**Kick-off: uncrewed survey catamaran**

Our crews map harbours, dredged channels and reservoirs from hired launches. We want a boat of our own: an uncrewed, battery-powered survey catamaran that follows planned lines with a multibeam sonar. We need 12 a year. Our workshops will assemble and repair them.

**Size and load**
- 5.5 m long in running trim, at most 2.55 m wide for the road, and at most 3.1 m high over the aerials.
- At most 700 kg in survey trim, plus 318 kg of payload spread over the deck.
- Draught under 0.8 m with payload, in fresh water.

**Drive**
- Use two of our stock outboards: 48 V, 4 kW, 840 N static thrust each, short shaft. Each clamps to a 50 mm pad and needs up to 60 N m to steer.
- Run 1.5 h at the full 8 kW.
- No battery unit over 35 kg. Two people must be able to change one from the deck.

**Survey gear**
- The sonar head is titanium and weighs up to 20 kg. Its 160 mm flange has six M10 threads on a 124 mm circle and two 8 mm dowel holes. It must go down, and come clear of the water, by remote command.
- Two satellite antennas, at least 1.2 m apart. Sonar and antennas must keep their alignment within 0.1°.
- A 1.5 kg sound velocity probe, lowered to 15 m.

**Conditions**
- Salt water, and short chop with slopes up to 8° from any heading. The survey gear should move less than the hulls.
- A stop control on deck, or loss of the safety radio, must cut propulsion.

**Cost**
Aim for €60,000 a boat in parts and labour, without survey electronics. Processes and suppliers are open.

---

## Loads from chop and payload

I allow 150 kg for the deck with its gear and 36 kg for the frame under it. With payload the deck weighs 468 kg. I design for 3 g down and 1 g sideways.

- Each of two deck supports: 468 × 9.81 × 3 / 2 = 6.9 kN.
- Each of four hull bearings: 504 × 9.81 × 3 / 4 = 3.7 kN.
- An 8° slope from the quarter splits into 8 × cos 45° = 5.7° of pitch and 5.7° of roll.

## Letting the hulls move under the deck

| Question | Chosen | Rejected, and why |
|---|---|---|
| Deck on hulls | Hulls pitch separately on a carrier; the deck rolls on it | Rigid deck: a hull resists pitch with about 550 N m a degree, so opposed hulls at 5.7° could add 2.5 kN m of bending to each cross beam |
| Hull | Folded and welded aluminium | Moulded: a €60,000 tool would add €5,000 a boat in the first year |
| Sonar | Swinging pole | Sliding pole: over 530 mm of lift, through the electronics bay and its lid |
| Turning | Steered outboards | Fixed outboards: stopping one gives 840 × 0.862 = 0.72 kN m and halves the thrust; steering both by 30° gives 2 × 840 × 0.5 × 2.37 = 2.0 kN m and keeps 87 % |

Pitch and roll axes cross at one height, 1,433 mm above the outboards' skegs. Either can move 10° alone. Rubber snubbers centre the deck and four gas struts damp it. Alone, pitch ends on rubber buffers and roll on rubber pads.

## Hulls that float high enough

Each hull is 4.8 m long and 556 mm wide at the chine, with a V bottom. Laden, the boat displaces 918 litres. Over an effective length of 4.1 m, each hull needs 0.112 m² of section. The V gives 0.044 m² and the straight sides the rest, 121 mm above the chine. The waterline is then about 0.72 m above the skegs.

The skin is 3 mm sheet over ring frames and stringers. Two bulkheads part the ends from the battery space. Blind threaded bosses, welded in, take the frame bolts and keep the hull tight.

## Carrier, pivots and posts

Each hull turns in two 40 mm pillow blocks. Their shaft stands still, clamped between two A-frames by 20 mm shoulder screws. If clamping friction gave nothing, the screw's shoulder would see 3,700 × 26 / 785 = 123 MPa. Stainless bolt steel carries that: even its class A4-50 yields at 210 MPa.

The cross beams are 50 × 75 × 5 box section. With supports taken at the hull centres, the middle sees 6.9 × 1.724 / 4 = 3.0 kN m. A bare beam would reach 132 MPa, above the roughly 110 MPa that welded 6061 yields at. A 50 × 75 × 3 doubler under the middle brings this to about 64 MPa.

Posts on these beams hold 25 mm pins, and acetal-bushed blocks on the deck ride on them. Bush pressure is 3,450 / (25 × 36) = 3.8 MPa.

## Sonar down, sonar up

The pole hangs under the bay and swings 100° forward, which leaves the head about 150 mm above the laden waterline. The head needs 20 × 9.81 × 0.68 = 133 N m, plus a little for the pole. The 3 kN screw actuator has its shortest arm, 132 mm, when stowed, and still gives over 390 N m. It uses 322 of its 400 mm stroke.

The hub is 260 mm wide because alignment needs widely spaced bushes: 0.08 mm of play over 266 mm is 0.02°. A tapered piston wedges in its seat, 95 mm from the hinge, and locks the pole down. An acetal gasket and glass-epoxy bushes and dowels keep titanium off aluminium.

## Steering against 60 N m

A 750 N actuator lies across each stern and pulls a 160 mm tiller through a link. At the worse lock the effective arm is 124 mm, so it gives 93 N m before friction. The travel is about 160 of 190 mm. The self-locking screw needs no brake.

Static thrust twists the 50 × 50 × 5 motor tube by 840 × 0.63 = 529 N m. Half goes to each side, at about 13 MPa of shear.

## What each piece is made from

Twelve boats a year favour programs and jigs over tooling.

| Pieces | Material | Process and what it asks |
|---|---|---|
| Hull skins, decks, bulkheads, lid, bay | 5052-H32 | Laser, brake or rolls; 5 mm inner bend radius |
| Nose | A356 | Sand casting; its double curve would need hand forming in sheet |
| Rails, frame tubes, ribs, pole | 6061-T6 | Sawn stock, filed at the ends, welded; closed tubes need vents, bolted ones need spacers |
| Posts, lugs, cheeks | 5052-H32 | Laser; pin holes of posts and cheeks reamed in line after welding |
| Gimbal blocks | 6061-T6 | Milled |
| Shafts and pins | 316 stainless | Turned and ground |
| Bushes, collars, sheave | Acetal | Turned; the pole's bushes reamed once they are pressed in |
| Lid gasket, roll pads | Foam, EPDM | Laser cut |
| Controller | FR4 | One board type for both hulls and the bay |

Outboards, batteries, actuators, winch, bearings, hatches and the other electronics are bought.

## Power, stop line and moving cables

Each hull holds two 25.6 V, 150 Ah modules of 30 kg, one under each hatch. Together the boat carries 4 × 25.6 × 150 = 15.4 kWh. The outboards use 12 kWh in 1.5 h.

Two deck buttons and a radio-held relay are in series. Opening the line drops both propulsion contactors and the actuators' supply.

One slack umbilical joins each hull to the bay. I estimate 730 mm between plugs against 660 mm needed at full travel. The motor cable loops over the steering actuator, so the outboard can tilt.

## Assembly and service

1. Weld the hulls, then bolt on the rails and trestles and fill behind the rails with resin.
2. Fit batteries, power panel, pivots, outboards and steering.
3. Join the hulls to the carrier, with shims at the shafts.
4. Lower the deck over the posts, fit the pins, then tighten the blocks so that they align themselves.
5. Add the pole actuator, struts, snubbers, umbilicals, lid and arch.

The bay lid is lifted by hand, and two gas struts hold it up. The aft battery comes out only after the power panel above it.

## Check against the brief

| Target | Verdict |
|---|---|
| 5.5 m long | Met: 5.45 m running; about 5.9 m with outboards tilted |
| 2.55 m wide | Met: 2.446 m over the arch feet |
| 3.1 m high | Met: 2.75 m |
| 700 kg | Estimated 600 kg; to be weighed |
| 318 kg payload | With the load centred, the cross beams reach 64 of 110 MPa. Posts, deck girders, 1 g sideways, off-centre load and weld fatigue have to be worked out; whole deck then to be load tested |
| 0.8 m draught | About 0.72 m level. Trim of 1.8° by the stern would use up the 80 mm left at the skegs, so it has to be worked out, then tested |
| 8 kW for 1.5 h | Met when new: 12 kWh, and at most 2 × 24 × 15 × 1.5 = 1.1 kWh through the converters, out of 15.4 kWh; the ageing to allow has to be worked out |
| 50 mm outboard pad | Met: 50 mm box section |
| 60 N m steering | 93 N m before friction; to be tested |
| 35 kg battery units, changed from the deck | Mass met: 30 kg. A straight lift is missed: a snubber's eye bolt hangs to 273 mm above the hull's deck over each hatch, and a module is 288 mm high over its posts. With the eye bolt taken out, the deck tube above leaves 327 mm, which is 34 mm more than the module and the hatch's 5 mm rim; to be tested. Holding the deck still meanwhile is missed: while the snubbers are unhooked, just over 1° each of pitch and roll would close that gap. Bars must lock deck to hull; where they fasten, and what they carry with two people on the deck, has to be worked out |
| Sonar fit and remote stowing | Flange, bolts and dowel size match; where the dowels sit has to be asked of the buyer; stowing to be tested |
| 0.1° alignment | At risk: play in the bushes gives 0.02° sideways, but fore and aft it acts over the lock's 95 mm arm, where 0.24 mm would give 0.14°. The pole's bushes are therefore reamed in place to leave 0.08 mm, which is 0.05° over that arm but may bind when wet. A pin and a piston each 0.04 mm loose in the cheeks would add another 0.05° and leave nothing for flexing. The pin is therefore ground to leave 0.01 mm there. That makes 0.08 + 0.01 + 0.04 = 0.13 mm over the arm, or 0.08° in all. Flexing of pole, deck and arch has to be worked out against the 0.02° left, and tested |
| Antennas 1.2 m apart | Met: 1.36 m |
| Probe to 15 m | Met: 20 m of line travel |
| 8° chop, steadier gear | Travel suffices from any heading if the hulls just follow the slope. Steadier gear is missed in beam and head seas: even with all 468 kg set 1.2 m from the roll axis, snubbers of 300 N m a degree swing the deck at 0.8 Hz, and waves below 1.1 Hz move it at least as much as the hulls. In pitch the snubbers are stiffer still, at 400 N m a degree. Softer snubbers or driven levelling must be designed, and the motion tested |
| Stop | To be tested before launch |
| Salt water | To be tested |
| €60,000 | Not shown: parts and labour have to be costed; sheet, sawn stock and the shared board serve it |

Still open:
- Combined pitch and roll end at about 6.5° each. What thrust adds to the hulls' pitch has to be worked out.
- The pole doesn't kick up if it strikes something. It needs a breakaway joint; for what strike has to be asked of the buyer.
- The sealed end compartments have no pump. Each needs one, or a water alarm.

Left as sawn, the ends of long tubes would have burrs that can cut hands, and coating may be thin there. A file therefore breaks these edges by 0.3 mm as soon as a tube is sawn.

The model that follows doesn't yet show the locking bars, the softer snubbers or driven levelling, the pole's breakaway joint, or the end compartments' pumps or alarms. These hold up its release.

design.py (build123d, millimetres) builds the pieces and their assembly, and ends with product, the parts list, where each made piece names the folder of its shop programs. Part 1 of 5:

FILE: design.py
"""Uncrewed survey catamaran: two hulls pitch on a carrier frame, and the deck rolls on the carrier.
x is to starboard, y forward from the hull pivots, z up from the skegs of the outboards."""

from collections import defaultdict
from functools import cache
from math import asin, atan2, cos, degrees, hypot, pi, radians, sin, sqrt, tan

from build123d import *


# ---- Stock
SKIN, SKIN_BEND, PLATE, LUG = 3, 5, 5, 8  # sheet, its inner bend radius, plate, heavy plate
WALL, BEAM_WALL, CORNER, WELD_GAP = 3, 5, 4, 0.04  # tube wall, that of the cross beams and motor tubes, outer radius, gap at a seam
EDGE_BREAK = 0.3  # on the cut edges of plates that a hand meets, and filed on the sawn ends of tubes; drawn on the keel only
FIT_GAP = 1.5  # beside a plate or bar that is slid in before welding
TUBE, DEEP, WIDE, FLAT = 50, 75, 100, 25  # box sections are TUBE by one of these
CLEAR = {3: 3.4, 4: 4.5, 5: 5.5, 6: 6.6, 8: 9, 10: 11, 12: 13.5, 16: 17}
WASHER = {8: 1.6, 10: 4, 12: 6, 20: 3}  # M10 and M12 are heavy ones, to seat a ball on the tiller and to bridge the slot of a pillow block
SPACERS = {8: (14, 2.5), 12: (20, 3)}  # bolt: the tube that keeps a box section from being crushed
PILOT, PIN_HOLE, RAM_HOLE, VENT = 3.8, 10.2, 12.2, 5  # for 4.8 tapping screws, for 10 and 12 pins, in closed tubes
RIVET_HOLE, RIVET_NUT_L = {4: 6, 6: 9}, {4: 15, 6: 20}  # closed rivet nuts, for threads in thin walls

# ---- Hull (x from its keel)
HULL_X = 862
HULL_TOP, KNUCKLE_Z, TOP_HALF = 995, 935, 183
CHINE_HALF, SHOULDER_Z, SHOULDER_R = 278, 832, 270  # upright sides that roll in to the knuckle
CHINE_Z, KEEL_Z = 600, 440  # V bottom
TRANSOM_Y, SHELL_L, NOSE_Y = -2060, 1880, 2400
SEAM_Y, BOW_Y = TRANSOM_Y + SHELL_L, TRANSOM_Y + 2 * SHELL_L
BOW_LEAD, BOW_R = 30, 1450  # straight start and roll of the bow bottom
SKEG_AFT, SKEG_FORE, SKEG_H, SKEG_TAPER = -1300, 1450, 70, 900
BULKHEAD_Y, FRAME_YS, FRAME_WEB = 1250, (-500, SEAM_Y - 20, 500, BOW_Y - 20), 50
STRINGER_H, STRINGER_Z = 30, 710
WAY_X, WAY_Z, FRAME_HEAD = 125, 935, 900  # cable ways, beside the batteries' way out; top of a frame's opening
HAND_HOLE_D, HAND_HOLE_Z = 120, 890  # into the nose
NOSE_WALL = 5
NOSE_ROWS = (  # y, top half width, top z, waist z, chine half width, chine z, keel z, corner radius
    (0, 199, 1017, 948, 284, 786, 620, 24),
    (70, 195, 1014, 950, 268, 810, 666, 28),
    (140, 186, 1011, 952, 242, 836, 714, 32),
    (210, 167, 1008, 956, 203, 864, 768, 34),
    (270, 136, 1005, 960, 156, 892, 822, 32),
    (315, 96, 1001, 963, 106, 916, 870, 26),
    (343, 57, 994, 967, 62, 937, 910, 17),
    (355, 22, 982, 970, 26, 956, 944, 7),
)
BOW_LIGHT_Y, LIGHT_D, LIGHT_THREAD = 230, 52, 16
LIGHT_SEAT_Z, LIGHT_SEAT_D, LIGHT_PAD_W, LIGHT_PAD_T, LIGHT_GASKET_T = 1004, 56, 64, 8, 2  # a spot face, over a pad inside the nose
BOW_LIGHT_Z = LIGHT_SEAT_Z + LIGHT_GASKET_T
HATCH_Y, HATCH_W, HATCH_L, HATCH_RIM, HATCH_H = 865, 260, 490, 20, 16
HATCH_SCREWS = [(x * (HATCH_W - HATCH_RIM) / 2, y * 180) for x in (-1, 1) for y in (-1, 0, 1)]
PORT_YS, PORT_D, PORT_CUT, PORT_THREAD = (-1660, 350, 2240), 160, 124, 116
PORT_SCREWS = [(x * 50, y * 50) for x in (-1, 1) for y in (-1, 1)]
DECK_GLANDS, HOSE_GLAND_Y = {25: -1950, 16: -1995}, 230  # thread: y, for outboard and steering
UMBILICAL_Y, SOCKET_Z, SOCKET_THREAD = -700, 962, 25
BIGHT_X, BIGHT_Y, BIGHT_Z = 330, -630, 850  # the lowest point of an umbilical, which stays slack at full roll and pitch
CHARGE_Y = -570
BULKHEAD_GLANDS, BULKHEAD_GLAND_Z = {25: -35, 16: 35}, 950  # thread: x
BOSSES, BOSS_SPIGOT_H = {8: (20, 26, 12, 21), 10: (25, 30, 15, 25)}, 2.8  # blind weld bosses; thread: diameter, length, spigot, depth drilled
BOSS_HOLE, EYE_BOSS_HOLE = BOSSES[8][2] + 0.3, BOSSES[10][2] + 0.3
GLAND_BOSS_D, GLAND_BOSS_L = {16: 25, 25: 35}, 12  # where no hand reaches a lock nut
DRAIN_Z, DRAIN_BOSS_D, DRAIN_BOSS_L, ANODE_Z = 470, 26, 14, 540

# ---- Rails, trestle and stern bracket
RAIL_W, RAIL_H, RAIL_T = 50, 60, 5
BEDDING = 2  # room between a rail and the hull's side, filled after fitting
RAIL_TOP, RAIL_HALF, STERN_Y = HULL_TOP + RAIL_T, TOP_HALF + BEDDING + RAIL_T, TRANSOM_Y - PLATE
RAIL_SEAM_Y, RAIL_SEAM, RAIL_END_Y = -957, 4, NOSE_Y - 10  # the open joint between stern bracket and trestle
RAIL_HOLE, RAIL_EYE_HOLE, RAIL_SOCKET_HOLE = 11, 13.5, 28  # wide, for bosses in a welded hull
TOP_BOLT_X, TOP_BOLT_YS = 163, (-1120, -620, 620, 1120, 2000)
SIDE_BOLT_Z, SIDE_BOLT_YS = 958, (-1930, -1650, -1080, 1080, 1800, 2250)
STAY_Y, STRUT_Y, CLEAT_Y, CLEAT_PITCH = 820, 1385, -1185, 50
STAY_Z = 974
GUSSET_W, GUSSET_L = 130, 135
TRESTLE_X, TRESTLE_TOP, TRESTLE_HALF, LEG_ANGLE = 162, 1384, 140, 45
LEG_EYE_Z = 1050
BEARING_H, BEARING_L, BEARING_FOOT, BEARING_FOOT_W, BEARING_PITCH = 49.2, 184, 18, 54, 137  # UCP208
RING_PLAIN, RING_SCREWED, RING_D, SET_SCREW_AT, SET_SCREW_ANGLE = 19, 30.2, 53, 22.2, 60  # its UC208 insert, from the middle of the housing
BEARING_STOP_L, BEARING_STOP_GAP = 20, 0.2
PIVOT_Z, SHAFT_D = TRESTLE_TOP + BEARING_H, 40
POST_X, POST_BOTTOM, POST_BOLT_ZS, BRACE_Z, BACK_BOTTOM = 155, 565, (585, 895), 655, 595
PAD_Y, PAD_TOP, PAD_W, PAD_H, PAD_BOLT_X, PAD_BOLT_DROP = -2295, 845, 150, 100, 62, 100  # aft face and top of the motor pad

# ---- Carrier
BEAM_TOP, BEAM_Y, A_GAP = 1270, 535, 8
A_X = TRESTLE_X + TUBE + A_GAP  # A-frames, each side of a hull's centre
A_HALF = 88
SHIM, SLEEVE_D, SLEEVE_WALL = 1, 30, 6.5  # the shims are picked to suit the welded frame
SHOULDER_D, SHOULDER_L, SHOULDER_THREAD_L, SHOULDER_BORE = 20, 70, 22, 19  # ISO 7379 20 x 70 / M16, and how deep the shaft is bored for it
DOUBLER_L = 1100  # under the middle of each cross beam
SHAFT_L = 2 * (A_X - SHIM) - TUBE
PITCH, ROLL = 10, 10  # each way; used at once, they end sooner, on a corner buffer or on the stays' check lines
BUFFER_R, ROLL_PAD_T, ROLL_PAD_X = 18, 8, 380  # the pads lie under the deck's girders
CORNER_BUFFER_X, BUFFER_SEAT_D, BUFFER_SEAT_L = 735, 35, 40  # it lands on the inner rail, with the stays' eye still off the hatch
PIN_D, BUSH_D, BUSH_FLANGE, BUSH_PLAY = 25, 32, 40, 0.3
POST_R, POST_FOOT, POST_CORE_DROP = 26, 130, 20  # gimbal post
BLOCK_T, BLOCK_L, BLOCK_FOOT, BLOCK_R, BLOCK_PITCH, BLOCK_GAP = 36, 104, 14, 23, 80, 5

# ---- Deck
DECK_TOP, DECK_HALF_W, DECK_HALF_L, END_HALF, DIAGONAL = 1400, 1220, 1025, 615, 36
FRAME_TOP = DECK_TOP - SKIN
PLATE_HALF, LID_HALF, LID_GAP = 555, 418, 4
GIRDER_X, KNEE_H = 360, 100  # as far out as a girder clears the cross beam at full roll; the knees of the bay's sides
GASKET, GASKET_FREE, GASKET_W = 5, 8, 16  # squeezed, free, width at the sides
LID_T, LID_SEAT, LID_SWING = 4, FRAME_TOP + GASKET, 90
LID_TOP = LID_SEAT + LID_T
LID_PIN_Y, LID_PIN_DROP, LID_STRUT_FOOT, LID_STRUT_BODY_L, LID_STRUT_STROKE = -290, 36, (-100, 1090), 270, 200  # gas struts in the bay
BAY_HALF_W, BAY_FLOOR = PLATE_HALF - TUBE, 1060
BLOCK_OFF = TUBE / 2 + LUG + BLOCK_GAP  # from a cross beam's centre to the faces of its gimbal blocks
BAY_HALF_L = BEAM_Y - BLOCK_OFF - WIDE
TUB_HALF_L, TUB_RIM, SIDE_T, SIDE_LAP = BAY_HALF_L + CORNER + SKIN, FRAME_TOP - TUBE, 4, 6  # the tub stands under the bay beams, and its sides lap over its ends
LID_RIB_YS, SIDE_RIB_YS = (-140, 140, 360), (-380, 385)
LID_SPARES = [(s * x, -68) for s in (-1, 1) for x in (500, 528)]  # spare M4 fixings, blanked by screws
PLATE_SCREW_X, PLATE_SCREW_YS = 538, (470, 730, 1005)
HINGE_X, HINGE_L, HINGE_LEAF, HINGE_T, HINGE_PITCH = 385, 280, 26, 2, 100
HINGE_Y, HINGE_Z, HINGE_SCREW = -LID_HALF - LID_GAP / 2, LID_TOP + 4, 15
LATCHES = ((-260, 407), (260, 407), (-530, 0), (530, 0))
FERRULE_D, FERRULE_FOOT_D, FERRULE_H, LATCH_BITE, LATCH_THREAD_L = 10, 9, 3, 12, 8  # captive wing screws
HANDLE_X, HANDLE_Y, HANDLE_PITCH = 485, 310, 70
STRUT_TOP_X, STRUT_TOP_OUT, STRUT_TOP_Z = 484, 24, 1362
BALL_D, BALL_HALF, BALL_NECK, EYE_D, EYE_T = 22, 18, 11, 30, 5  # high-angle rod ends
STRUT_BODY_L, STRUT_BODY_D, STRUT_ROD_D, STRUT_NECK = 365, 22, 10, 40
STRUT_STROKE, STRUT_OPEN = 300, 740  # the stops and the check lines leave 10 unused at each end
EYES = {8: (14, 8, 18), 10: (17, 10, 40), 12: (21, 12, 27)}  # eye bolts; thread: radius of the ring, its wire, height of its middle
STAY_EYES, HOOK_R, HOOK_WIRE = {"Deck stay": (12, 10), "Carrier stay": (8, 8)}, 10, 6  # the threads of a stay's upper and lower eye; its hooks
DECK_STAY_FREE, DECK_STAY_CHECK, CARRIER_STAY_FREE = 305, 530, 160  # a deck stay's check line is taut at 6.5 of both pitch and roll, or 10 of one and 3 of the other
STOP_AT, STOP_PITCH = 380, 70  # along the forward diagonals
DIAGONAL_VENT, DIAGONAL_VENT_AT = 6, 70  # vent and drain, from the end tube's corner
GROMMET_X, GROMMET_D = 110, 40
SONAR_LEAD_X = 85  # where it climbs the bay's aft wall, outside the sweep of the gimbal post
ENTRY_Z, ENTRY_PITCH, ENTRY_XS = 1315, 24, (-170, 170)  # cable entry frames
BAY_SOCKET_X, BAY_SOCKET_Z, BREATHER_Y = 130, 1130, -340
CABLE_CLEAT_AT, CABLE_CLEAT_PITCH = (0, -844), 72  # under the aft plate, for the ram's lead

# ---- Arch
HOOP_D, HOOP_WALL, HOOP_R, HOOP_Y, HOOP_TOP, HOOP_LEAN = 38.1, 3, 115, 215, 2380, 20  # 1 1/2 inch tube
FOOT_X, FOOT_L, FOOT_BOLT_YS = DECK_HALF_W - TUBE / 2, 590, (-275, 0, 275)
FOOT_TOP, SHOE_D, SHOE_WALL, SHOE_L, HOOP_LIFT = FRAME_TOP + LUG, 44.45, 3, 45, 10  # 1 3/4 inch tube, which slips over the hoop
RUNG, RUNG_Z, RUNG_COPE, RUNG_TRIM, ARCH_PLATE_L = 30, 1865, HOOP_D + 0.1, 13, 1430  # trim: from a hoop's centre to the cope's tips
ARCH_TOP = HOOP_TOP + HOOP_D / 2 + SKIN
ANTENNA_X, ANTENNA_Y, ANTENNA_D, ANTENNA_POST_H = 680, -30, 165, 30
ANTENNA_POST_D, ANTENNA_POST_DRILL, RELIEF_D, RELIEF_L = 24, 20, 12.4, 5
ANTENNA_STUD_D, ANTENNA_STUD_L, ANTENNA_STUD_PITCH = 15.875, 18, 25.4 / 11  # 5/8-11 UNC
STROBE_AT, STROBE_PITCH = (10, -20), 60
COIL_X, COIL_R = 666, 62  # spare length of the radio's lead
RADIO_AT, RADIO_SIZE, RADIO_PITCH = (350, -10), (225, 200, 68), 150
STOP_ANTENNA_AT, STOP_ANTENNA_PITCH = (-250, 60), 30  # under the plate
ARCH_SPARES = [(-210, 185), (-70, 185), (-385, -185), (-210, -185)]  # spare M4 fixings, blanked by screws
TIE_XS, TIE_HOLE = (-725, -450, -100, 110, 385, 745), 6  # cable ties on the aft hoop

# ---- Deck gear
SONAR_BOX_AT, SONAR_BOX_SIZE, SONAR_BOX_PITCH = (-10, -140), (230, 195, 85), 160
ROUTER_AT, ROUTER_SIZE, ROUTER_PITCH = (25, -725), (195, 160, 55), 110
WINCH_X, WINCH_Y, DRUM_H, DRUM_R, WINCH_BOLTS = -255, 610, 72, 40, ((-20, -100), (80, -100), (-20, 100), (80, 100))
DAVIT_HALF, DAVIT_AFT, DAVIT_FORE, DAVIT_H, DAVIT_BOLT_YS = 30, 880, 1140, 120, (905, DECK_HALF_L - TUBE / 2)
DAVIT_HOLES = ((963, 70, 24), (1118, 92, 14))  # y, height, diameter
SHEAVE_Y, SHEAVE_Z, SHEAVE_R, SHEAVE_T, SHEAVE_RIM, SHEAVE_HUB, SHEAVE_GROOVE = 1085, 1450, 36, 16, 42, 22, 4
FAIRLEAD_D = 7
PROBE_TOP, PROBE_D, PROBE_L, LINE_D, CAST_DEPTH = 1300, 50, 300, 3, 20000

# ---- Sonar pole
POLE_D, POLE_HINGE_Z, POLE_TOP, POLE_FLANGE_Z, POLE_SWING = 70, 930, 860, 318, 100
CRANK_R, CRANK_ANGLE, CRANK_RIM, POLE_PLATE_L = 210, 75, 24, 260  # the ram's eye, from the hinge and aft from the pole
POLE_DRAIN, CHEEK_X = 8, 135
HUB_D, HUB_WALL, HUB_HALF, HUB_RIM, POLE_BUSH_L = 45, 7, 130, 36, 30
HUB_HOLE = HUB_D + 0.6  # slides over the tube as extruded
HUB_DROP = (HUB_HOLE - HUB_D - WELD_GAP) / 2  # each plate hangs on the hub to be welded, and is drilled afterwards
POLE_SHIM, POLE_PLAY = 2, 0.2  # the shims are picked to suit the welded cheeks; the play is along the pin
POLE_PIN_D, POLE_BUSH_BORE = PIN_D - 0.01, PIN_D + 0.07  # the pin is ground to suit the reamed cheeks; the bushes are bored smaller, and reamed to this in the hub
CHEEK_TOP_HALF, CHEEK_FOOT_HALF, CHEEK_DROP = TUB_HALF_L - 12, 130, 45
LOCK_R, LOCK_D, LOCK_STROKE, LOCK_PITCH, LOCK_CASE_L, LOCK_TAPER, LOCK_NOSE = 95, 20, 25, 56, 120, 10, 16
QUADRANT_X, QUADRANT_R, SEAT_D, SEAT_L, STOWED_HOLE = 119, 122, 26, 12, 22
FLANGE_D, FLANGE_PCD, FLANGE_BORE, FLANGE_TAB = 160, 124, 40, 125
ISOLATOR_T, ISOLATOR_BUSH_D, ISOLATOR_COLLAR = 3, 12, 3  # they keep the titanium head off the aluminium
RAM_TOP, RAM_EYE_W, RAM_BOLT_X, RAM_CASE_L, RAM_SHUT, RAM_STROKE = (-1000, 1270), 24, 20, 790, 850, 400  # nearly 40 in hand at each end
FORK_W, FORK_SLOT, FORK_DROP, FORK_DEPTH, FORK_DRILL = 60, RAM_EYE_W + 0.6, 20, 42, 20

# ---- Outboard (its own origin: the steering axis, level with the top of the pad) and steering
STEER_Y, STEER, TILT = -2365, 30, 45  # tilted 5 further, the head would meet the steering actuator
TILT_AT, TILLER, TILLER_TOP, TILLER_TIP = (120, 45), 160, 85, 98  # the tip steps up, and a nut goes under it
LEAD_OUT, LEAD_OUT_D = (75, 108), 22  # where the cable leaves through the side of the head's frame
LOOP_CROWN, LOOP_FLANK = (70, -2060, 1160), (150, -2220, 1065)  # its loop, outboard from the keel; slack enough for bends of over 3.5 diameters at full lock
PROP_DROP, PROP_Y, PROP_D = 655, -238, 305
ACTUATOR_Y, ACTUATOR_Z, ACTUATOR_EYE_X, ROD_TIP_X = -2146, 985, -140, 292  # x is inboard
NOSE_D, CLAMP_X, CLAMP_T, CLAMP_R, CLAMP_TAB, CLAMP_TAB_T = 42, 150, 12, 30, 68, 10
LINK_D, ROD_END_L, ROD_END_THREAD, ROD_END_EYE_D = 10, 43, 16, 36  # M10
LINK_BALL_D, LINK_BALL_HALF, LINK_BALL_NECK = 27, 16, 15
LINK_OFFSET, LINK_DIP, TIP_D, TIP_BACK = 28, 18, 24, 12  # the rod's ball stands off toward the tiller's, so that the link doesn't twist the rod

# ---- Inside the hulls and the bay
BATTERY, TRAY_L, TRAY_H, TIE_PITCH, TERMINAL, GRIP = (190, 400, 270), 450, 40, 414, (50, 95), (56, 70)
POST_D, POST_H, SNOUT = 22, 18, 34  # a battery's posts, and how far from one its lead begins
PUMP_PAD, PUMP_PAD_T, PUMP_PITCH = (120, 100), 4, 90
PANEL, PILLAR_H, PANEL_BOLTS = (200, 380), 45, [(x * 70, y * 167) for x in (-1, 1) for y in (-1, 1)]  # it lies over the aft battery, under the hatch
COVER, COVER_SCREWS = (*PANEL, 110), [(x * 88, y * 178) for x in (-1, 1) for y in (-1, 1)]
RACK, RACK_T, BEARER_X, RACK_SCREW_Y = (700, 560), 4, 330, 250
RACK_Z = BAY_FLOOR + SKIN + FLAT
BOARD, BOARD_T, BOARD_INSET, STANDOFF_H, PLUG_H = (120, 80), 1.6, 4, 12, 12
BOARD_HOLES = [(x * (BOARD[0] / 2 - BOARD_INSET), y * (BOARD[1] / 2 - BOARD_INSET)) for x in (-1, 1) for y in (-1, 1)]
BOARD_PLUGS = {"supply": (-44, 32), "motor A": (4, 32), "motor B": (28, 32), "lamp": (-43, -33), "stop": (-33, -33), "bus": (-20, -33), "precharge": (-3, -33), "contactor": (14, -33), "drive": (44, -33)}
PANEL_BOARD, RACK_BOARD = (0, 138), (210, -130)
UNIT_FOOT, UNIT_EAR = 4, 7
SOCKET_L = 12  # how far a small socket stands out
PANEL_UNITS = {  # piece: place, size
    "Main fuse": ((78, -92), (26, 90, 35)),
    "Isolator": ((36, -92), (50, 60, 55)),
    "Contactor": ((-26, -92), (58, 58, 62)),
    "Negative bus": ((-74, -92), (20, 90, 25)),
    "Hull converter": ((-35, 30), (58, 90, 30)),
    "Precharge unit": ((12, 30), (30, 70, 30)),
    "Feed fuses": ((55, 30), (50, 60, 30)),
}
RACK_UNITS = {
    "Inertial unit": ((0, 0), (110, 110, 100)),
    "Survey computer": ((-200, 100), (200, 260, 80)),
    "Network switch": ((210, 170), (150, 90, 35)),
    "Autopilot": ((210, 30), (95, 55, 30)),
    "Fuse block": ((0, -170), (180, 70, 35)),
    "Deck converter": ((-262, -180), (100, 100, 35)),
    "Stop relay": ((-151, -180), (100, 90, 40)),
    "Bus junction": ((0, 170), (120, 50, 30)),
}

# ---- Worked out
X, Y, Z = Vector(1, 0, 0), Vector(0, 1, 0), Vector(0, 0, 1)
FOOTED = (Align.CENTER, Align.CENTER, Align.MIN)
SIDE_LINE = [(CHINE_HALF, CHINE_Z), (CHINE_HALF, SHOULDER_Z), (TOP_HALF, KNUCKLE_Z)]
SHELL_LINE = [(-x, z) for x, z in reversed(SIDE_LINE)] + [(0, KEEL_Z)] + SIDE_LINE
SHELL_BENDS = [SHOULDER_R - SKIN, SKIN_BEND, SKIN_BEND, SKIN_BEND, SHOULDER_R - SKIN]
DECK_LINE = [(TOP_HALF, KNUCKLE_Z), (TOP_HALF, HULL_TOP), (-TOP_HALF, HULL_TOP), (-TOP_HALF, KNUCKLE_Z)]
DEADRISE = atan2(CHINE_Z - KEEL_Z, CHINE_HALF)
FLOOR_Z = KEEL_Z + SKIN / cos(DEADRISE)  # the V's inner faces meet here
TRAY_Z, PUMP_PAD_Z = (FLOOR_Z + w / 2 * tan(DEADRISE) + (t + SKIN_BEND) * (1 / cos(DEADRISE) - 1) for w, t in ((BATTERY[0], SKIN), (PUMP_PAD[0], PUMP_PAD_T)))
PUMP_Z = PUMP_PAD_Z + PUMP_PAD_T
BATTERY_TOP = TRAY_Z + SKIN + BATTERY[2]
PANEL_Z = BATTERY_TOP + LUG + PILLAR_H
MITRE = TUBE / 2 * tan(radians(LEG_ANGLE / 2))
SLOPE = Vector(0, cos(radians(LEG_ANGLE)), -sin(radians(LEG_ANGLE)))
TRESTLE_LEG_L = (TRESTLE_TOP - TUBE / 2 - RAIL_TOP) / -SLOPE.Z
LEG_EYE_AT = (TRESTLE_TOP - TUBE / 2 - LEG_EYE_Z) / -SLOPE.Z
BEAM_HALF = HULL_X + A_X
RING_END_Y, RING_END_X = DECK_HALF_L - TUBE / 2, END_HALF - TUBE / 2 * tan(radians(DIAGONAL / 2))
DIAGONAL_L = (FOOT_X - RING_END_X) / cos(radians(DIAGONAL))
RING_SIDE_Y = RING_END_Y - DIAGONAL_L * sin(radians(DIAGONAL))
DIAGONAL_EYE_AT = (HULL_X - RING_END_X) / cos(radians(DIAGONAL))
CORNER_BUFFER_AT = (CORNER_BUFFER_X - RING_END_X) / cos(radians(DIAGONAL))
RING_Z = FRAME_TOP - DEEP / 2
GIRDER_Y, GIMBAL_BEAM_HALF = BAY_HALF_L + WIDE, GIRDER_X - WIDE / 2
LEAN = Vector(-sin(radians(HOOP_LEAN)), 0, cos(radians(HOOP_LEAN)))  # up the starboard leg of a hoop
HOOP_START = Vector(FOOT_X, 0, FOOT_TOP) + LEAN * HOOP_LIFT
HOOP_CORNER = HOOP_START + LEAN * ((HOOP_TOP - HOOP_START.Z) / LEAN.Z)
STRUT_UPPER = Vector(STRUT_TOP_X, DECK_HALF_L + STRUT_TOP_OUT, STRUT_TOP_Z)
STRUT_LOWER = Vector(HULL_X - RAIL_HALF - WASHER[8] - BALL_HALF, STRUT_Y, SIDE_BOLT_Z)
STRUT_L = (STRUT_UPPER - STRUT_LOWER).length
LID_HINGE = Vector(0, HINGE_Y, HINGE_Z)
LATCH_L = FERRULE_H + LID_T + GASKET + LATCH_BITE
LATCH_LIFT = LATCH_L - LATCH_THREAD_L - FERRULE_H
LID_STRUT_LOWER = Vector(BAY_HALF_W - BALL_HALF, *LID_STRUT_FOOT)
LID_STRUT_UPPER = Vector(LID_STRUT_LOWER.X, LID_PIN_Y, LID_SEAT - LID_PIN_DROP)
SIDE_RIB_X = LID_STRUT_UPPER.X - BALL_HALF - LUG - TUBE / 2
LID_STRUT_L = (LID_STRUT_UPPER - LID_STRUT_LOWER).length
LID_STRUT_OUT = (LID_HINGE + (LID_STRUT_UPPER - LID_HINGE).rotate(Axis.X, LID_SWING) - LID_STRUT_LOWER).length - LID_STRUT_L
POLE_EYE = (-CRANK_R * sin(radians(CRANK_ANGLE)), -CRANK_R * cos(radians(CRANK_ANGLE)))
RAM_UPPER, RAM_LOWER = Vector(0, *RAM_TOP), Vector(0, POLE_EYE[0], POLE_HINGE_Z + POLE_EYE[1])
RAM_L = (RAM_UPPER - RAM_LOWER).length
RAM_OUT = RAM_SHUT + RAM_STROKE - RAM_L
SONAR_TOP, SEAT_MOUTH_X = POLE_FLANGE_Z - ISOLATOR_T, QUADRANT_X + SEAT_L
MOTOR_GLAND_Y, STEER_GLAND_Y = DECK_GLANDS.values()
LINK_POST = Vector(0, -cos(radians(LINK_DIP)), -sin(radians(LINK_DIP)))
LINK_TIP = Vector(ROD_TIP_X, ACTUATOR_Y, ACTUATOR_Z) + LINK_POST * LINK_OFFSET
LINK_TILLER = Vector(0, STEER_Y + TILLER, PAD_TOP + TILLER_TIP + WASHER[10] + LINK_BALL_HALF)
LINK_L = (LINK_TIP - LINK_TILLER).length
LINK_ROD_L = LINK_L - 2 * (ROD_END_L - ROD_END_THREAD)
GIMBAL_PIN_L, POLE_PIN_L = 2 * (BLOCK_OFF + BLOCK_T) + 0.4, 2 * (CHEEK_X + LUG) + 1.5


# ---- Features that several pieces share
def peg(d, start, way, length, mode=Mode.ADD):
    """A round boss from start along way."""
    with Locations(Plane(origin=start, z_dir=way)):
        Cylinder(d / 2, length, align=FOOTED, mode=mode)


def bore(d, start, way, depth):
    peg(d, start, way, depth, Mode.SUBTRACT)


def drill(d, spots, start, depth):
    """Holes straight down from the height start."""
    with Locations(*[(x, y, start - depth) for x, y in spots]):
        Cylinder(d / 2, depth, align=FOOTED, mode=Mode.SUBTRACT)


def spacer_holes(d, starts, way, depth):
    """Bolt holes through box section; the near wall is opened for a spacer."""
    for start in starts:
        bore(CLEAR[d], start, way, depth)
        bore(SPACERS[d][0] + 0.5, start, way, WALL)


def level(spots, z, centre=(0, 0)):
    return [(x, y, z) for x, y in shifted(spots, centre)]


def block(xs, ys, zs, mode=Mode.ADD):
    with Locations((min(xs), min(ys), min(zs))):
        Box(abs(xs[1] - xs[0]), abs(ys[1] - ys[0]), abs(zs[1] - zs[0]), align=Align.MIN, mode=mode)


def outline(points, plane=Plane.XY, radius=0):
    """A polygon with rounded corners: one radius, or one for each point."""
    with BuildSketch(plane) as sketch:
        with BuildLine():
            Polyline(*points, close=True)
        make_face()
        for point, r in zip(points, radius if isinstance(radius, list) else [radius] * len(points)):
            if r:
                fillet(sketch.vertices().sort_by_distance(point)[0], r)
    return sketch.sketch


def slab(w, l, radius, z0, z1, mode=Mode.ADD, at=(0, 0)):
    with BuildSketch(Plane.XY.offset(z0)) as sketch:
        with Locations(at):
            RectangleRounded(w, l, radius)
    extrude(sketch.sketch, amount=z1 - z0, mode=mode)


def turned(points):
    """Revolves an outline of (radius, z) about z."""
    revolve(outline(points, Plane.XZ), Axis.Z)


def inset(points, by, closed=False):
    """The line that runs parallel to points, by so much to their left."""
    points = [Vector(*p) for p in points]
    sides = [Z.cross((b - a).normalized()) for a, b in zip(points, points[1:] + points[:1] if closed else points[1:])]
    pairs = zip(sides[-1:] + sides[:-1], sides) if closed else zip(sides[:1] + sides, sides + sides[-1:])
    return [tuple(p + (a + b) * (by / (1 + a.dot(b))))[:2] for p, (a, b) in zip(points, pairs)]


def folded(points, thickness, plane, radius=SKIN_BEND):
    """The section of a folded sheet whose outer face turns left through points."""
    radii = radius if isinstance(radius, list) else [radius] * (len(points) - 2)
    return outline(points + inset(points, thickness)[::-1], plane, [0, *[r + thickness for r in radii], 0, 0, *radii[::-1], 0])


def mitred(section, length, start, end):
    """Stock from x = 0 to length; a mitre moves the cut along x with y."""
    extrude(section.moved(Pos(-WIDE, 0, 0)), amount=length + 2 * WIDE, dir=X)
    split(bisect_by=Plane(origin=(0, 0, 0), z_dir=(cos(radians(start)), -sin(radians(start)), 0)), keep=Keep.TOP)
    split(bisect_by=Plane(origin=(length, 0, 0), z_dir=(cos(radians(end)), -sin(radians(end)), 0)), keep=Keep.BOTTOM)


def box_tube(length, start=0, end=0, w=TUBE, h=TUBE, wall=WALL):
    with BuildSketch(Plane.YZ) as section:
        RectangleRounded(w, h, CORNER + wall - WALL)
        RectangleRounded(w - 2 * wall, h - 2 * wall, CORNER - WALL, mode=Mode.SUBTRACT)
    mitred(section.sketch, length, start, end)


def round_tube(d, wall, length, start=0):
    with BuildSketch(Plane.YZ) as section:
        Circle(d / 2)
        Circle(d / 2 - wall, mode=Mode.SUBTRACT)
    mitred(section.sketch, length, start, 0)


def hexagon(flats, z0, z1):
    with BuildSketch(Plane.XY.offset(z0)) as sketch:
        RegularPolygon(flats / 2, 6, major_radius=False)
    extrude(sketch.sketch, amount=z1 - z0)


def blind_thread(d, pitch, start, way, depth):
    """A tapped hole: the thread, two and a half pitches of tap drill below it, and the drill's point."""
    core = (d - pitch) / 2
    full = depth - 2.5 * pitch
    tool = outline([(0, 0), (d / 2, 0), (d / 2, full), (core, full), (core, depth), (0, depth + 0.6 * core)], Plane.XZ)
    revolve(tool.moved(Location(Plane(origin=start, z_dir=way))), Axis(start, way), mode=Mode.SUBTRACT)


def pair(pitch, at=(0, 0), upright=False):
    return [(at[0], at[1] + s * pitch / 2) if upright else (at[0] + s * pitch / 2, at[1]) for s in (-1, 1)]


def square(pitch, at=(0, 0)):
    return [(at[0] + x * pitch / 2, at[1] + y * pitch / 2) for x in (-1, 1) for y in (-1, 1)]


def shifted(spots, at):
    return [(x + at[0], y + at[1]) for x, y in spots]


def unit_screws(at, size):
    """Where an electrical unit is screwed down: two ears, or four on a wide one."""
    xs = (0,) if size[0] < 100 else (10 - size[0] / 2, size[0] / 2 - 10)
    return [(at[0] + x, at[1] + s * (size[1] / 2 + UNIT_EAR)) for x in xs for s in (-1, 1)]


# ---- Hull
def hull_outline(by, gap=0):
    """The hull's section, so far inside its skin, and narrower by a gap at each side."""
    side = [(CHINE_HALF - gap, CHINE_Z - gap * tan(DEADRISE)), *[(x - gap, z) for x, z in SIDE_LINE[1:] + DECK_LINE[1:2]]]
    line = [(-x, z) for x, z in side[2::-1]] + [(0, KEEL_Z), *side, (gap - TOP_HALF, HULL_TOP)]
    radii = [r + SKIN - by if r else 0 for r in (0, *SHELL_BENDS, 0, SKIN_BEND, SKIN_BEND)]
    return outline(inset(line, by, closed=True), radius=radii)


def stringer_seats():
    """(foot, way in) of each stringer in the hull's section: one on each side, one on each half of the bottom."""
    line = [Vector(*p) for p in inset(SHELL_LINE, SKIN)[2:5]]
    bottom = [((a + b) / 2, Z.cross((b - a).normalized())) for a, b in zip(line, line[1:])]
    return bottom + [(Vector(s * (CHINE_HALF - SKIN), STRINGER_Z), -s * X) for s in (-1, 1)]


def side_bolt_ys(inner):
    return sorted([*SIDE_BOLT_YS, -STRUT_Y, STRUT_Y, *(() if inner else (CLEAT_Y - CLEAT_PITCH / 2, CLEAT_Y + CLEAT_PITCH / 2))])


def socket_y(inner):
    return UMBILICAL_Y if inner else CHARGE_Y


@cache
def make_hull_shell():
    with BuildPart() as p:
        extrude(folded(SHELL_LINE, SKIN, Plane.XZ, SHELL_BENDS), amount=SHELL_L, dir=Y)
    return p.part


def hull_deck(y0, y1, inboard):
    """A channel whose flanges lie under the rails, with the openings that fall between y0 and y1."""
    here = lambda ys: [y for y in ys if y0 < y < y1]
    with BuildPart() as p:
        extrude(folded(DECK_LINE, SKIN, Plane.XZ.offset(-y0)), amount=y1 - y0, dir=Y)
        for y in here((-HATCH_Y, HATCH_Y)):
            slab(HATCH_W - 2 * HATCH_RIM, HATCH_L - 2 * HATCH_RIM, 12, HULL_TOP - SKIN, HULL_TOP, Mode.SUBTRACT, (0, y))
            drill(PILOT, shifted(HATCH_SCREWS, (0, y)), HULL_TOP, SKIN)
        for y in here(PORT_YS):
            drill(PORT_CUT, [(0, y)], HULL_TOP, SKIN)
            drill(PILOT, shifted(PORT_SCREWS, (0, y)), HULL_TOP, SKIN)
        for thread, y in (*DECK_GLANDS.items(), (32, HOSE_GLAND_Y)):
            if y0 < y < y1:
                drill(thread + 0.4, [(0, y)], HULL_TOP, SKIN)
        drill(BOSS_HOLE, [(s * TOP_BOLT_X, y) for s in (-1, 1) for y in here(TOP_BOLT_YS)], HULL_TOP, SKIN)
        for s in (-1, 1):
            for d, ys, z in ((BOSS_HOLE, side_bolt_ys(s == inboard), SIDE_BOLT_Z), (EYE_BOSS_HOLE, (-STAY_Y, STAY_Y), STAY_Z), (SOCKET_THREAD + 0.4, [socket_y(s == inboard)], SOCKET_Z)):
                for y in here(ys):
                    bore(d, (s * TOP_HALF, y, z), -s * X, SKIN)
    return p.part


@cache
def make_port_aft_deck():
    return hull_deck(TRANSOM_Y, SEAM_Y, 1)


@cache
def make_starboard_aft_deck():
    with BuildPart() as p:
        add(mirror(make_port_aft_deck(), Plane.YZ, mode=Mode.PRIVATE))
    return p.part


@cache
def make_fore_deck():
    return hull_deck(SEAM_Y, NOSE_Y, 1)


def frame_blank():
    """A plate that stands in the hull's V, clear of its sides; each stringer is threaded through a wide notch and lies against one edge of it."""
    extrude(hull_outline(SKIN + WELD_GAP, FIT_GAP), amount=SKIN, dir=Z)
    for foot, way in stringer_seats():
        with Locations(Plane(origin=foot - Z.cross(way) * (SKIN / 2), x_dir=way, z_dir=Z)):
            Box(STRINGER_H + FIT_GAP, SKIN + FIT_GAP, SKIN, align=Align.MIN, mode=Mode.SUBTRACT)


@cache
def make_ring_frame():
    with BuildPart() as p:
        frame_blank()
        side = [(CHINE_HALF, CHINE_Z), (CHINE_HALF, SHOULDER_Z - 30), (TOP_HALF - 8, FRAME_HEAD + FRAME_WEB)]
        opening = inset([(0, KEEL_Z), *side, *[(-x, z) for x, z in reversed(side)]], FRAME_WEB, closed=True)
        extrude(outline(opening, radius=40), amount=SKIN, dir=Z, mode=Mode.SUBTRACT)
        drill(40, [(0, KEEL_Z)], SKIN, SKIN)  # limber hole
        drill(GROMMET_D, pair(2 * WAY_X, (0, WAY_Z)), SKIN, SKIN)
    return p.part


@cache
def make_aft_bulkhead():
    with BuildPart() as p:
        frame_blank()
        for thread, x in BULKHEAD_GLANDS.items():
            drill(thread + 0.4, [(x, BULKHEAD_GLAND_Z)], SKIN, SKIN)
    return p.part


@cache
def make_fore_bulkhead():
    with BuildPart() as p:
        frame_blank()
        drill(16.4, [(WAY_X, WAY_Z)], SKIN, SKIN)
    return p.part


@cache
def make_transom():
    with BuildPart() as p:
        extrude(hull_outline(0), amount=PLATE, dir=Z)
        drill(BOSS_HOLE, [(s * POST_X, z) for s in (-1, 1) for z in POST_BOLT_ZS] + [(0, ANODE_Z)], PLATE, PLATE)
        drill(DRAIN_BOSS_D + 0.3, [(0, DRAIN_Z)], PLATE, PLATE)
    return p.part


@cache
def make_drain_boss():
    with BuildPart() as p:
        peg(DRAIN_BOSS_D, (0, 0, 0), -Z, DRAIN_BOSS_L)
        drill(16, [(0, 0)], 0, DRAIN_BOSS_L)  # M16 x 1.5
    return p.part


def gland_boss(thread):  # tapped at a pitch of 1.5
    with BuildPart() as p:
        peg(GLAND_BOSS_D[thread], (0, 0, 0), -Z, GLAND_BOSS_L)
        drill(thread, [(0, 0)], 0, GLAND_BOSS_L)
    return p.part


@cache
def make_small_gland_boss():
    return gland_boss(16)


@cache
def make_large_gland_boss():
    return gland_boss(25)


@cache
def make_stringer():
    with BuildPart() as p:
        block((0, SHELL_L), (-SKIN / 2, SKIN / 2), (-STRINGER_H / 2, STRINGER_H / 2))
    return p.part


@cache
def keel_blank():
    with BuildPart() as p:
        with BuildSketch():
            with BuildLine():
                run = Polyline((SKEG_FORE, -10), (SKEG_FORE, 0), (SKEG_AFT, 0), (SKEG_AFT, -SKEG_H), (SKEG_FORE - SKEG_TAPER, -SKEG_H))
                TangentArc(run @ 1, run @ 0, tangent=X)
            make_face()
        extrude(amount=PLATE, dir=Z)
    return p.part


@cache
def make_keel():
    with BuildPart() as p:
        add(keel_blank())
        chamfer([edge for edge in p.edges().filter_by(Plane.XY) if edge.center().Y < -EDGE_BREAK], EDGE_BREAK)  # all but the seam
    return p.part


@cache
def bow_room(length):
    """The inside of the bow's starboard half: the hull's section, over a bottom that rolls up."""
    across = Vector(cos(DEADRISE), 0, sin(DEADRISE))
    with BuildPart() as p:
        section = [(WELD_GAP / 2, KEEL_Z), (CHINE_HALF - SKIN, KEEL_Z), *inset(SIDE_LINE, SKIN)[1:], (WELD_GAP / 2, KNUCKLE_Z)]
        extrude(outline(section, Plane.XZ.offset(-BOW_Y), [0, 0, SHOULDER_R - SKIN, 0, 0]), amount=length, dir=Y)
        with BuildSketch(Plane(origin=(0, BOW_Y, FLOOR_Z), x_dir=Y, z_dir=across)):
            with BuildLine():
                roll = JernArc((BOW_LEAD, 0), X, BOW_R, 45)
                Polyline(roll @ 1, ((roll @ 1).X, BOW_R), (0, BOW_R), (0, 0), roll @ 0)
            make_face()
        extrude(amount=BOW_R, both=True, mode=Mode.INTERSECT)
    return p.part


def bow_plate(facing, hand):
    """A plate on the faces of the bow's room that look that way; neighbours meet in an open corner for the weld."""
    length = NOSE_Y - BOW_Y + facing.Z * SKIN * (NOSE_Y - BOW_Y - BOW_LEAD) / BOW_R  # the bottom's edge leans forward
    faces = [face for face in bow_room(length).faces() if face.normal_at().dot(facing) > 0.65]
    with BuildPart() as p:
        plate = Solid.thicken(Shell(faces), SKIN)
        add(plate if hand > 0 else plate.mirror(Plane.YZ))
    return p.part


@cache
def make_right_bow_side():
    return bow_plate(X, 1)


@cache
def make_left_bow_side():
    return bow_plate(X, -1)


@cache
def make_right_bow_bottom():
    return bow_plate(-Z, 1)


@cache
def make_left_bow_bottom():
    return bow_plate(-Z, -1)


def nose_section(row, wall=0):
    """A row's outline; with wall, that of the hollow behind it."""
    y, top, top_z, waist_z, chine, chine_z, keel_z, r = row
    side = [(chine, chine_z), (top + 1, waist_z), (top, top_z)]
    corners = inset([(0, keel_z), *side, *[(-x, z) for x, z in reversed(side)]], wall, closed=True)
    return outline(corners, Plane.XZ.offset(y * (wall / NOSE_ROWS[-1][0] - 1)), [k * (r - wall) for k in (1, 1, 0, 1, 1, 0, 1)])


@cache
def nose_body(wall=0):
    with BuildPart() as p:
        loft([nose_section(row, wall).face() for row in NOSE_ROWS])
    return p.part


@cache
def nose_hollow():
    """A pad from the tip backs the light's seat, and gives its thread its length."""
    with BuildPart() as p:
        add(nose_body(NOSE_WALL))
        block((-LIGHT_PAD_W / 2, LIGHT_PAD_W / 2), (BOW_LIGHT_Y - LIGHT_PAD_W / 2, NOSE_ROWS[-1][0]), (LIGHT_SEAT_Z - LIGHT_PAD_T, LIGHT_SEAT_Z + 2 * NOSE_WALL), Mode.SUBTRACT)
        fillet(p.edges(Select.NEW), 3)
    return p.part


@cache
def make_nose():
    with BuildPart() as p:
        add(nose_body())
        add(nose_hollow(), mode=Mode.SUBTRACT)
        bore(LIGHT_SEAT_D, (0, BOW_LIGHT_Y, LIGHT_SEAT_Z), Z, 2 * NOSE_WALL)
        drill(LIGHT_THREAD, [(0, BOW_LIGHT_Y)], LIGHT_SEAT_Z, LIGHT_PAD_T)  # M16 x 1.5; the light's plug passes through
    return p.part


@cache
def make_nose_bulkhead():
    with BuildPart() as p:
        extrude(nose_section(NOSE_ROWS[0]), amount=PLATE, dir=Y)
        bore(HAND_HOLE_D, (0, 0, HAND_HOLE_Z), Y, PLATE)
    return p.part


def weld_boss(thread, pitch):  # blind, so the hull stays tight
    d, length, spigot, depth = BOSSES[thread]
    with BuildPart() as p:
        turned([(0, 0), (spigot / 2 - 0.5, 0), (spigot / 2, -0.5), (spigot / 2, -BOSS_SPIGOT_H), (d / 2, -BOSS_SPIGOT_H), (d / 2, -length), (0, -length)])
        blind_thread(thread, pitch, (0, 0, 0), -Z, depth)
    return p.part


@cache
def make_weld_boss():
    return weld_boss(8, 1.25)


@cache
def make_eye_boss():
    return weld_boss(10, 1.5)


def tray(width, length, thickness=SKIN):
    """A channel whose bends lie in the hull's V."""
    half = width / 2 + thickness + SKIN_BEND
    extrude(folded([(-half, TRAY_H), (-half, 0), (half, 0), (half, TRAY_H)], thickness, Plane.XZ.offset(length / 2)), amount=length, dir=Y)


@cache
def make_battery_tray():
    with BuildPart() as p:
        tray(BATTERY[0], TRAY_L)
        drill(BOSS_HOLE, pair(TIE_PITCH, upright=True), SKIN, SKIN)
    return p.part


@cache
def make_battery_bar():  # its cross arms carry the pillars of the power panel
    arm_x, arm_y = PANEL_BOLTS[-1]
    with BuildPart() as p:
        slab(40, TIE_PITCH + 24, 8, 0, LUG)
        for spot in pair(2 * arm_y, upright=True):
            slab(2 * arm_x + 26, 26, 8, 0, LUG, at=spot)
        drill(CLEAR[8], pair(TIE_PITCH, upright=True), LUG, LUG)
        drill(8, PANEL_BOLTS, LUG, LUG)  # M8
    return p.part


@cache
def make_pump_pad():
    with BuildPart() as p:
        tray(*PUMP_PAD, PUMP_PAD_T)
        drill(4, pair(PUMP_PITCH), PUMP_PAD_T, PUMP_PAD_T)  # M4
        drill(50, [(0, 0)], PUMP_PAD_T, PUMP_PAD_T)
    return p.part


@cache
def make_power_panel():
    with BuildPart() as p:
        slab(*PANEL, 8, 0, PLATE)
        drill(CLEAR[8], PANEL_BOLTS, PLATE, PLATE)
        drill(4, [spot for unit in PANEL_UNITS.values() for spot in unit_screws(*unit)] + COVER_SCREWS, PLATE, PLATE)  # M4
        drill(4.2, shifted(BOARD_HOLES, PANEL_BOARD), PLATE, PLATE)  # clinch standoffs
    return p.part


# ---- Saddle: rails, trestle and stern bracket
def rail_holes(inner, y0, y1):
    """Diameter, y and z of each hole in a rail's upright leg."""
    holes = [(RAIL_HOLE, y, SIDE_BOLT_Z) for y in side_bolt_ys(inner)] + [(RAIL_EYE_HOLE, y, STAY_Z) for y in (-STAY_Y, STAY_Y)]
    return [hole for hole in holes + [(RAIL_SOCKET_HOLE, socket_y(inner), SOCKET_Z)] if y0 < hole[1] < y1]

def rail(side, inner, stern=False):
    """An angle that caps the hull's edge on that side (+1 is +x), before or abaft the joint."""
    y0, y1 = (STERN_Y, RAIL_SEAM_Y - RAIL_SEAM / 2) if stern else (RAIL_SEAM_Y + RAIL_SEAM / 2, RAIL_END_Y)
    section = [(RAIL_HALF, RAIL_TOP), (RAIL_HALF - RAIL_W, RAIL_TOP), (RAIL_HALF - RAIL_W, HULL_TOP), (RAIL_HALF - RAIL_T, HULL_TOP), (RAIL_HALF - RAIL_T, RAIL_TOP - RAIL_H), (RAIL_HALF, RAIL_TOP - RAIL_H)]
    with BuildPart() as p:
        extrude(outline([(side * x, z) for x, z in section], Plane.XZ.offset(-y0)), amount=y1 - y0, dir=Y)
        drill(RAIL_HOLE, [(side * TOP_BOLT_X, y) for y in TOP_BOLT_YS if y0 < y < y1], RAIL_TOP, RAIL_T)
        for d, y, z in rail_holes(inner, y0, y1):
            bore(d, (side * RAIL_HALF, y, z), -side * X, RAIL_T)
    return p.part


@cache
def make_port_inner_rail():
    return rail(1, True)


@cache
def make_port_outer_rail():
    return rail(-1, False)


@cache
def make_starboard_inner_rail():
    return rail(-1, True)


@cache
def make_starboard_outer_rail():
    return rail(1, False)


@cache
def make_port_inner_stern_rail():
    return rail(1, True, stern=True)


@cache
def make_port_outer_stern_rail():
    return rail(-1, False, stern=True)


@cache
def make_starboard_inner_stern_rail():
    return rail(-1, True, stern=True)


@cache
def make_starboard_outer_stern_rail():
    return rail(1, False, stern=True)


@cache
def make_bedding(inner):  # chocking compound, injected behind a rail so that its side bolts clamp solid
    with BuildPart() as p:
        block((-BEDDING / 2, BEDDING / 2), (TRANSOM_Y, RAIL_END_Y), (RAIL_TOP - RAIL_H, HULL_TOP - SKIN - SKIN_BEND))
        for d, y, z in rail_holes(inner, TRANSOM_Y, RAIL_END_Y):
            bore(d, (-BEDDING / 2, y, z), X, BEDDING)
    return p.part


@cache
def make_stern_tube():
    with BuildPart() as p:
        box_tube(2 * RAIL_HALF, h=RAIL_H)
        drill(RIVET_HOLE[6], [(RAIL_HALF + CLAMP_X, 0)], RAIL_H / 2, WALL)
    return p.part


@cache
def make_gusset():
    with BuildPart() as p:
        extrude(outline([(0, 0), (GUSSET_W, 0), (GUSSET_W, 6), (6, GUSSET_L), (0, GUSSET_L)]), amount=PLATE, dir=Z)
    return p.part


@cache
def make_trestle_leg():
    with BuildPart() as p:
        box_tube(TRESTLE_LEG_L, -LEG_ANGLE / 2, 90 - LEG_ANGLE)
        spacer_holes(8, [(LEG_EYE_AT, 0, TUBE / 2)], -Z, TUBE)
    return p.part


@cache
def make_trestle_top():
    half = TRESTLE_HALF - MITRE
    with BuildPart() as p:
        box_tube(2 * half, -LEG_ANGLE / 2, LEG_ANGLE / 2)
        spacer_holes(12, level(pair(BEARING_PITCH, (half, -TUBE / 2)), 0), Y, TUBE)
    return p.part


@cache
def make_bearing_stop():  # welded at each end of a pillow block, to a gauge that squares the pair
    with BuildPart() as p:
        slab(TUBE - 2 * CORNER - 6, BEARING_STOP_L, 2, 0, LUG)
    return p.part


def plain_tube(length, start=0, end=0, w=TUBE, h=TUBE, wall=WALL):
    """A tube with one vent hole, in its -y wall, for welding it shut."""
    with BuildPart() as p:
        box_tube(length, start, end, w, h, wall)
        bore(VENT, (length / 2, -w / 2, 0), Y, wall)
    return p.part


@cache
def make_trestle_tie():
    return plain_tube(2 * TRESTLE_X - TUBE)


@cache
def make_stern_post():
    with BuildPart() as p:
        box_tube(RAIL_TOP - RAIL_H - POST_BOTTOM)
        spacer_holes(8, [(z - POST_BOTTOM, 0, -TUBE / 2) for z in POST_BOLT_ZS], Z, TUBE)
    return p.part


@cache
def make_stern_plate():
    with BuildPart() as p:
        block((TUBE / 2 - POST_X, POST_X - TUBE / 2), (BACK_BOTTOM, RAIL_TOP - RAIL_H), (0, PLATE))
    return p.part


@cache
def make_stern_arm():
    return plain_tube(STERN_Y - TUBE - PAD_Y - TUBE / 2, 0, 45)


@cache
def make_stern_brace():
    return plain_tube((PAD_TOP - TUBE - BRACE_Z) * sqrt(2), -45, 45)


@cache
def make_motor_tube():
    return plain_tube(2 * POST_X, -45, 45, wall=BEAM_WALL)


@cache
def make_motor_pad():
    """Stands on end under the motor tube, so that its narrow walls are webs under the cheeks of the outboard's clamp."""
    with BuildPart() as p:
        box_tube(PAD_H, w=PAD_W)
        spacer_holes(8, level(pair(2 * PAD_BOLT_X, (PAD_BOLT_DROP - TUBE, 0), True), TUBE / 2), -Z, TUBE)
    return p.part


@cache
def make_actuator_lug():
    reach = STERN_Y - TUBE - ACTUATOR_Y
    with BuildPart() as p:
        extrude(outline([(-45, reach), (-45, -20), (20, -20), (20, reach)]), amount=PLATE, dir=Z)
        fillet(p.edges().filter_by(Axis.Z).group_by(Axis.Y)[0], 10)
        drill(PIN_HOLE, [(0, 0)], PLATE, PLATE)
    return p.part


@cache
def make_actuator_clamp():
    """Steadies the actuator's nose; x is forward, y up."""
    seat = RAIL_TOP - ACTUATOR_Z
    with BuildPart() as p:
        with BuildSketch() as sketch:
            Circle(CLAMP_R)
            with Locations((0, seat)):
                Rectangle(CLAMP_TAB, CLAMP_TAB_T, align=Align.MIN)
            fillet(sketch.vertices().filter_by_position(Axis.X, 5, CLAMP_R), 4.5)
            Circle((NOSE_D + 0.6) / 2, mode=Mode.SUBTRACT)
        extrude(amount=CLAMP_T)
        bore(CLEAR[6], (STERN_Y - TUBE / 2 - ACTUATOR_Y, seat + CLAMP_TAB_T, CLAMP_T / 2), -Y, CLAMP_TAB_T)
    return p.part


@cache
def make_link_rod():
    with BuildPart() as p:
        end = [(0, 0), (LINK_D / 2 - 1, 0), (LINK_D / 2, 1)]
        turned(end + [(r, LINK_ROD_L - z) for r, z in reversed(end)])
    return p.part


# ---- Carrier
def axle(d, length, thread, pitch, depth, pilot=0, pilot_depth=0):
    """A plain axle, tapped at both ends, and there bored for a pilot if it has one."""
    with BuildPart() as p:
        turned([(0, 0), (d / 2 - 1, 0), (d / 2, 1), (d / 2, length - 1), (d / 2 - 1, length), (0, length)])
        for start, way in (((0, 0, 0), Z), ((0, 0, length), -Z)):
            blind_thread(thread, pitch, start, way, depth)
            if pilot:
                bore(pilot, start, way, pilot_depth)
        if pilot:
            chamfer([edge for edge in p.edges().filter_by(GeomType.CIRCLE) if abs(edge.radius - pilot / 2) < 0.01 and not 0.1 < edge.center().Z < length - 0.1], 0.5)
    return p.part


AXLES = {
    "pivot": (SHAFT_D - 0.04, SHAFT_L, 16, 2, 46, SHOULDER_D, SHOULDER_BORE),
    "gimbal": (PIN_D - 0.05, GIMBAL_PIN_L, 8, 1.25, 24),
    "pole": (POLE_PIN_D, POLE_PIN_L, 8, 1.25, 24),
}


@cache
def make_pivot_shaft():
    return axle(*AXLES["pivot"])


@cache
def make_gimbal_pin():
    return axle(*AXLES["gimbal"])


@cache
def make_pole_pin():
    return axle(*AXLES["pole"])


def sleeve(inner, outer, length, flange=0, flange_t=0):
    """A ring from z = 0 to length; a flange lies below z = 0."""
    r, R = inner / 2, outer / 2
    root = [(r, -flange_t), (flange / 2, -flange_t), (flange / 2, 0), (R, 0)] if flange else [(r, 0), (R, 0)]
    with BuildPart() as p:
        turned(root + [(R, length - 0.5), (R - 0.5, length), (r + 0.5, length), (r, length - 0.5)])
    return p.part


SLEEVES = {  # each bush is pressed in, and its flange is trapped by the next piece
    "thrust": (SHAFT_D + 0.2, 56, SHAFT_L / 2 - TRESTLE_X - RING_PLAIN),
    "gimbal": (PIN_D + BUSH_PLAY, BUSH_D + 0.1, BLOCK_T, BUSH_FLANGE, BLOCK_GAP - 0.3),
    "pole": (POLE_BUSH_BORE, BUSH_D + 0.08, POLE_BUSH_L, BUSH_FLANGE, CHEEK_X - HUB_HALF - POLE_SHIM - POLE_PLAY),
    "ram": (RAM_HOLE, 22, (POLE_D - RAM_EYE_W) / 2 - 0.4),
}


@cache
def make_thrust_collar():
    return sleeve(*SLEEVES["thrust"])


@cache
def make_gimbal_bush():
    return sleeve(*SLEEVES["gimbal"])


@cache
def make_pole_bush():
    return sleeve(*SLEEVES["pole"])


@cache
def make_ram_spacer():
    return sleeve(*SLEEVES["ram"])


@cache
def make_cross_beam():
    with BuildPart() as p:
        box_tube(2 * BEAM_HALF, -45, 45, h=DEEP, wall=BEAM_WALL)
        drill(CLEAR[8], pair(2 * HULL_X, (BEAM_HALF, 0)), DEEP / 2, DEEP)
        drill(RIVET_HOLE[6], [spot for s in (-1, 1) for spot in pair(2 * TRESTLE_X, (BEAM_HALF + s * HULL_X, 0))], BEAM_WALL - DEEP / 2, BEAM_WALL)
    return p.part


@cache
def make_beam_doubler():  # its tapered ends spread the step in stiffness
    with BuildPart() as p:
        box_tube(DOUBLER_L - DEEP, -45, 45, w=DEEP)
    return p.part


@cache
def make_outer_beam():
    return plain_tube(2 * BEAM_Y, -45, 45, h=DEEP)


@cache
def make_inner_beam():
    return plain_tube(2 * BEAM_Y - TUBE, h=DEEP)


@cache
def make_hanger_leg():
    with BuildPart() as p:
        box_tube((PIVOT_Z - BEAM_TOP) / -SLOPE.Z, -LEG_ANGLE / 2, 90 - LEG_ANGLE)
        bore(VENT, (120, -TUBE / 2, 0), Y, WALL)
    return p.part


@cache
def make_hanger_top():
    with BuildPart() as p:
        box_tube(2 * (A_HALF - MITRE), -LEG_ANGLE / 2, LEG_ANGLE / 2)
        drill(SLEEVE_D, [(A_HALF - MITRE, 0)], TUBE / 2, TUBE)
    return p.part


def spacer(bolt, depth):
    """Stands on the far wall of a box section, flush with its near face."""
    d, wall = SPACERS[bolt]
    with BuildPart() as p:
        peg(d, (0, 0, 0), -Z, depth - WALL)
        bore(d - 2 * wall, (0, 0, 0), -Z, depth)
    return p.part


@cache
def make_short_spacer():
    return spacer(8, TUBE)


@cache
def make_long_spacer():
    return spacer(8, DEEP)


@cache
def make_bearing_spacer():
    return spacer(12, TUBE)


@cache
def make_eye_spacer():
    return spacer(12, DEEP)


@cache
def make_crush_sleeve():
    with BuildPart() as p:
        round_tube(SLEEVE_D, SLEEVE_WALL, TUBE)
        bore(SHOULDER_D, (0, 0, 0), X, TUBE)  # reamed in line after welding
    return p.part


@cache
def make_gimbal_post():  # origin at the pin
    top, foot = BEAM_TOP - PIVOT_Z, BEAM_TOP - DEEP + 15 - PIVOT_Z
    with BuildPart() as p:
        with BuildSketch():
            with BuildLine():
                rim = Polyline((-POST_R, 0), (-POST_R, -70), (-POST_FOOT / 2, top), (-POST_FOOT / 2, foot), (POST_FOOT / 2, foot), (POST_FOOT / 2, top), (POST_R, -70), (POST_R, 0))
                ThreePointArc(rim @ 1, (0, POST_R), rim @ 0)
            make_face()
            Circle(PIN_D / 2, mode=Mode.SUBTRACT)
        extrude(amount=LUG, dir=Z)
    return p.part


@cache
def make_post_core():  # ties a pair of gimbal posts against fore-and-aft loads
    with BuildPart() as p:
        box_tube(PIVOT_Z - POST_CORE_DROP - BEAM_TOP)
        bore(VENT, (8, -TUBE / 2, 0), Y, WALL)  # drain
    return p.part


@cache
def make_roll_pad():
    with BuildPart() as p:
        slab(70, TUBE - 2 * (CORNER + BEAM_WALL - WALL), 4, 0, ROLL_PAD_T)
    return p.part


@cache
def make_gimbal_block():  # origin at the pin
    base = DECK_TOP - PIVOT_Z
    with BuildPart() as p:
        with BuildSketch() as sketch:
            with Locations((0, base)):
                Rectangle(BLOCK_L, BLOCK_FOOT, align=(Align.CENTER, Align.MIN))
                Rectangle(2 * BLOCK_R, -base, align=(Align.CENTER, Align.MIN))
            Circle(BLOCK_R)
            fillet([v for v in sketch.vertices() if abs(abs(v.X) - BLOCK_R) < 0.01 and v.Y < -1], 8.5)
            Circle(BUSH_D / 2, mode=Mode.SUBTRACT)
        extrude(amount=BLOCK_T)
        for x, _ in pair(BLOCK_PITCH):
            bore(CLEAR[10], (x, base + BLOCK_FOOT, BLOCK_T / 2), -Y, BLOCK_FOOT)  # wide for its M8 screw, so that the block is set on its pin
    return p.part


# ---- Deck
def end_tube(bolts):
    with BuildPart() as p:
        box_tube(2 * RING_END_X, -DIAGONAL / 2, DIAGONAL / 2, h=DEEP)
        drill(RIVET_HOLE[6], pair(2 * PLATE_SCREW_X, (RING_END_X, PLATE_SCREW_YS[-1] - RING_END_Y)), DEEP / 2, WALL)
        spacer_holes(8, level(bolts, -DEEP / 2, (RING_END_X, 0)), Z, DEEP)
    return p.part


@cache
def make_aft_end_tube():
    return end_tube(pair(2 * RAM_BOLT_X))


@cache
def make_fore_end_tube():
    return end_tube([(WINCH_X, 0)])
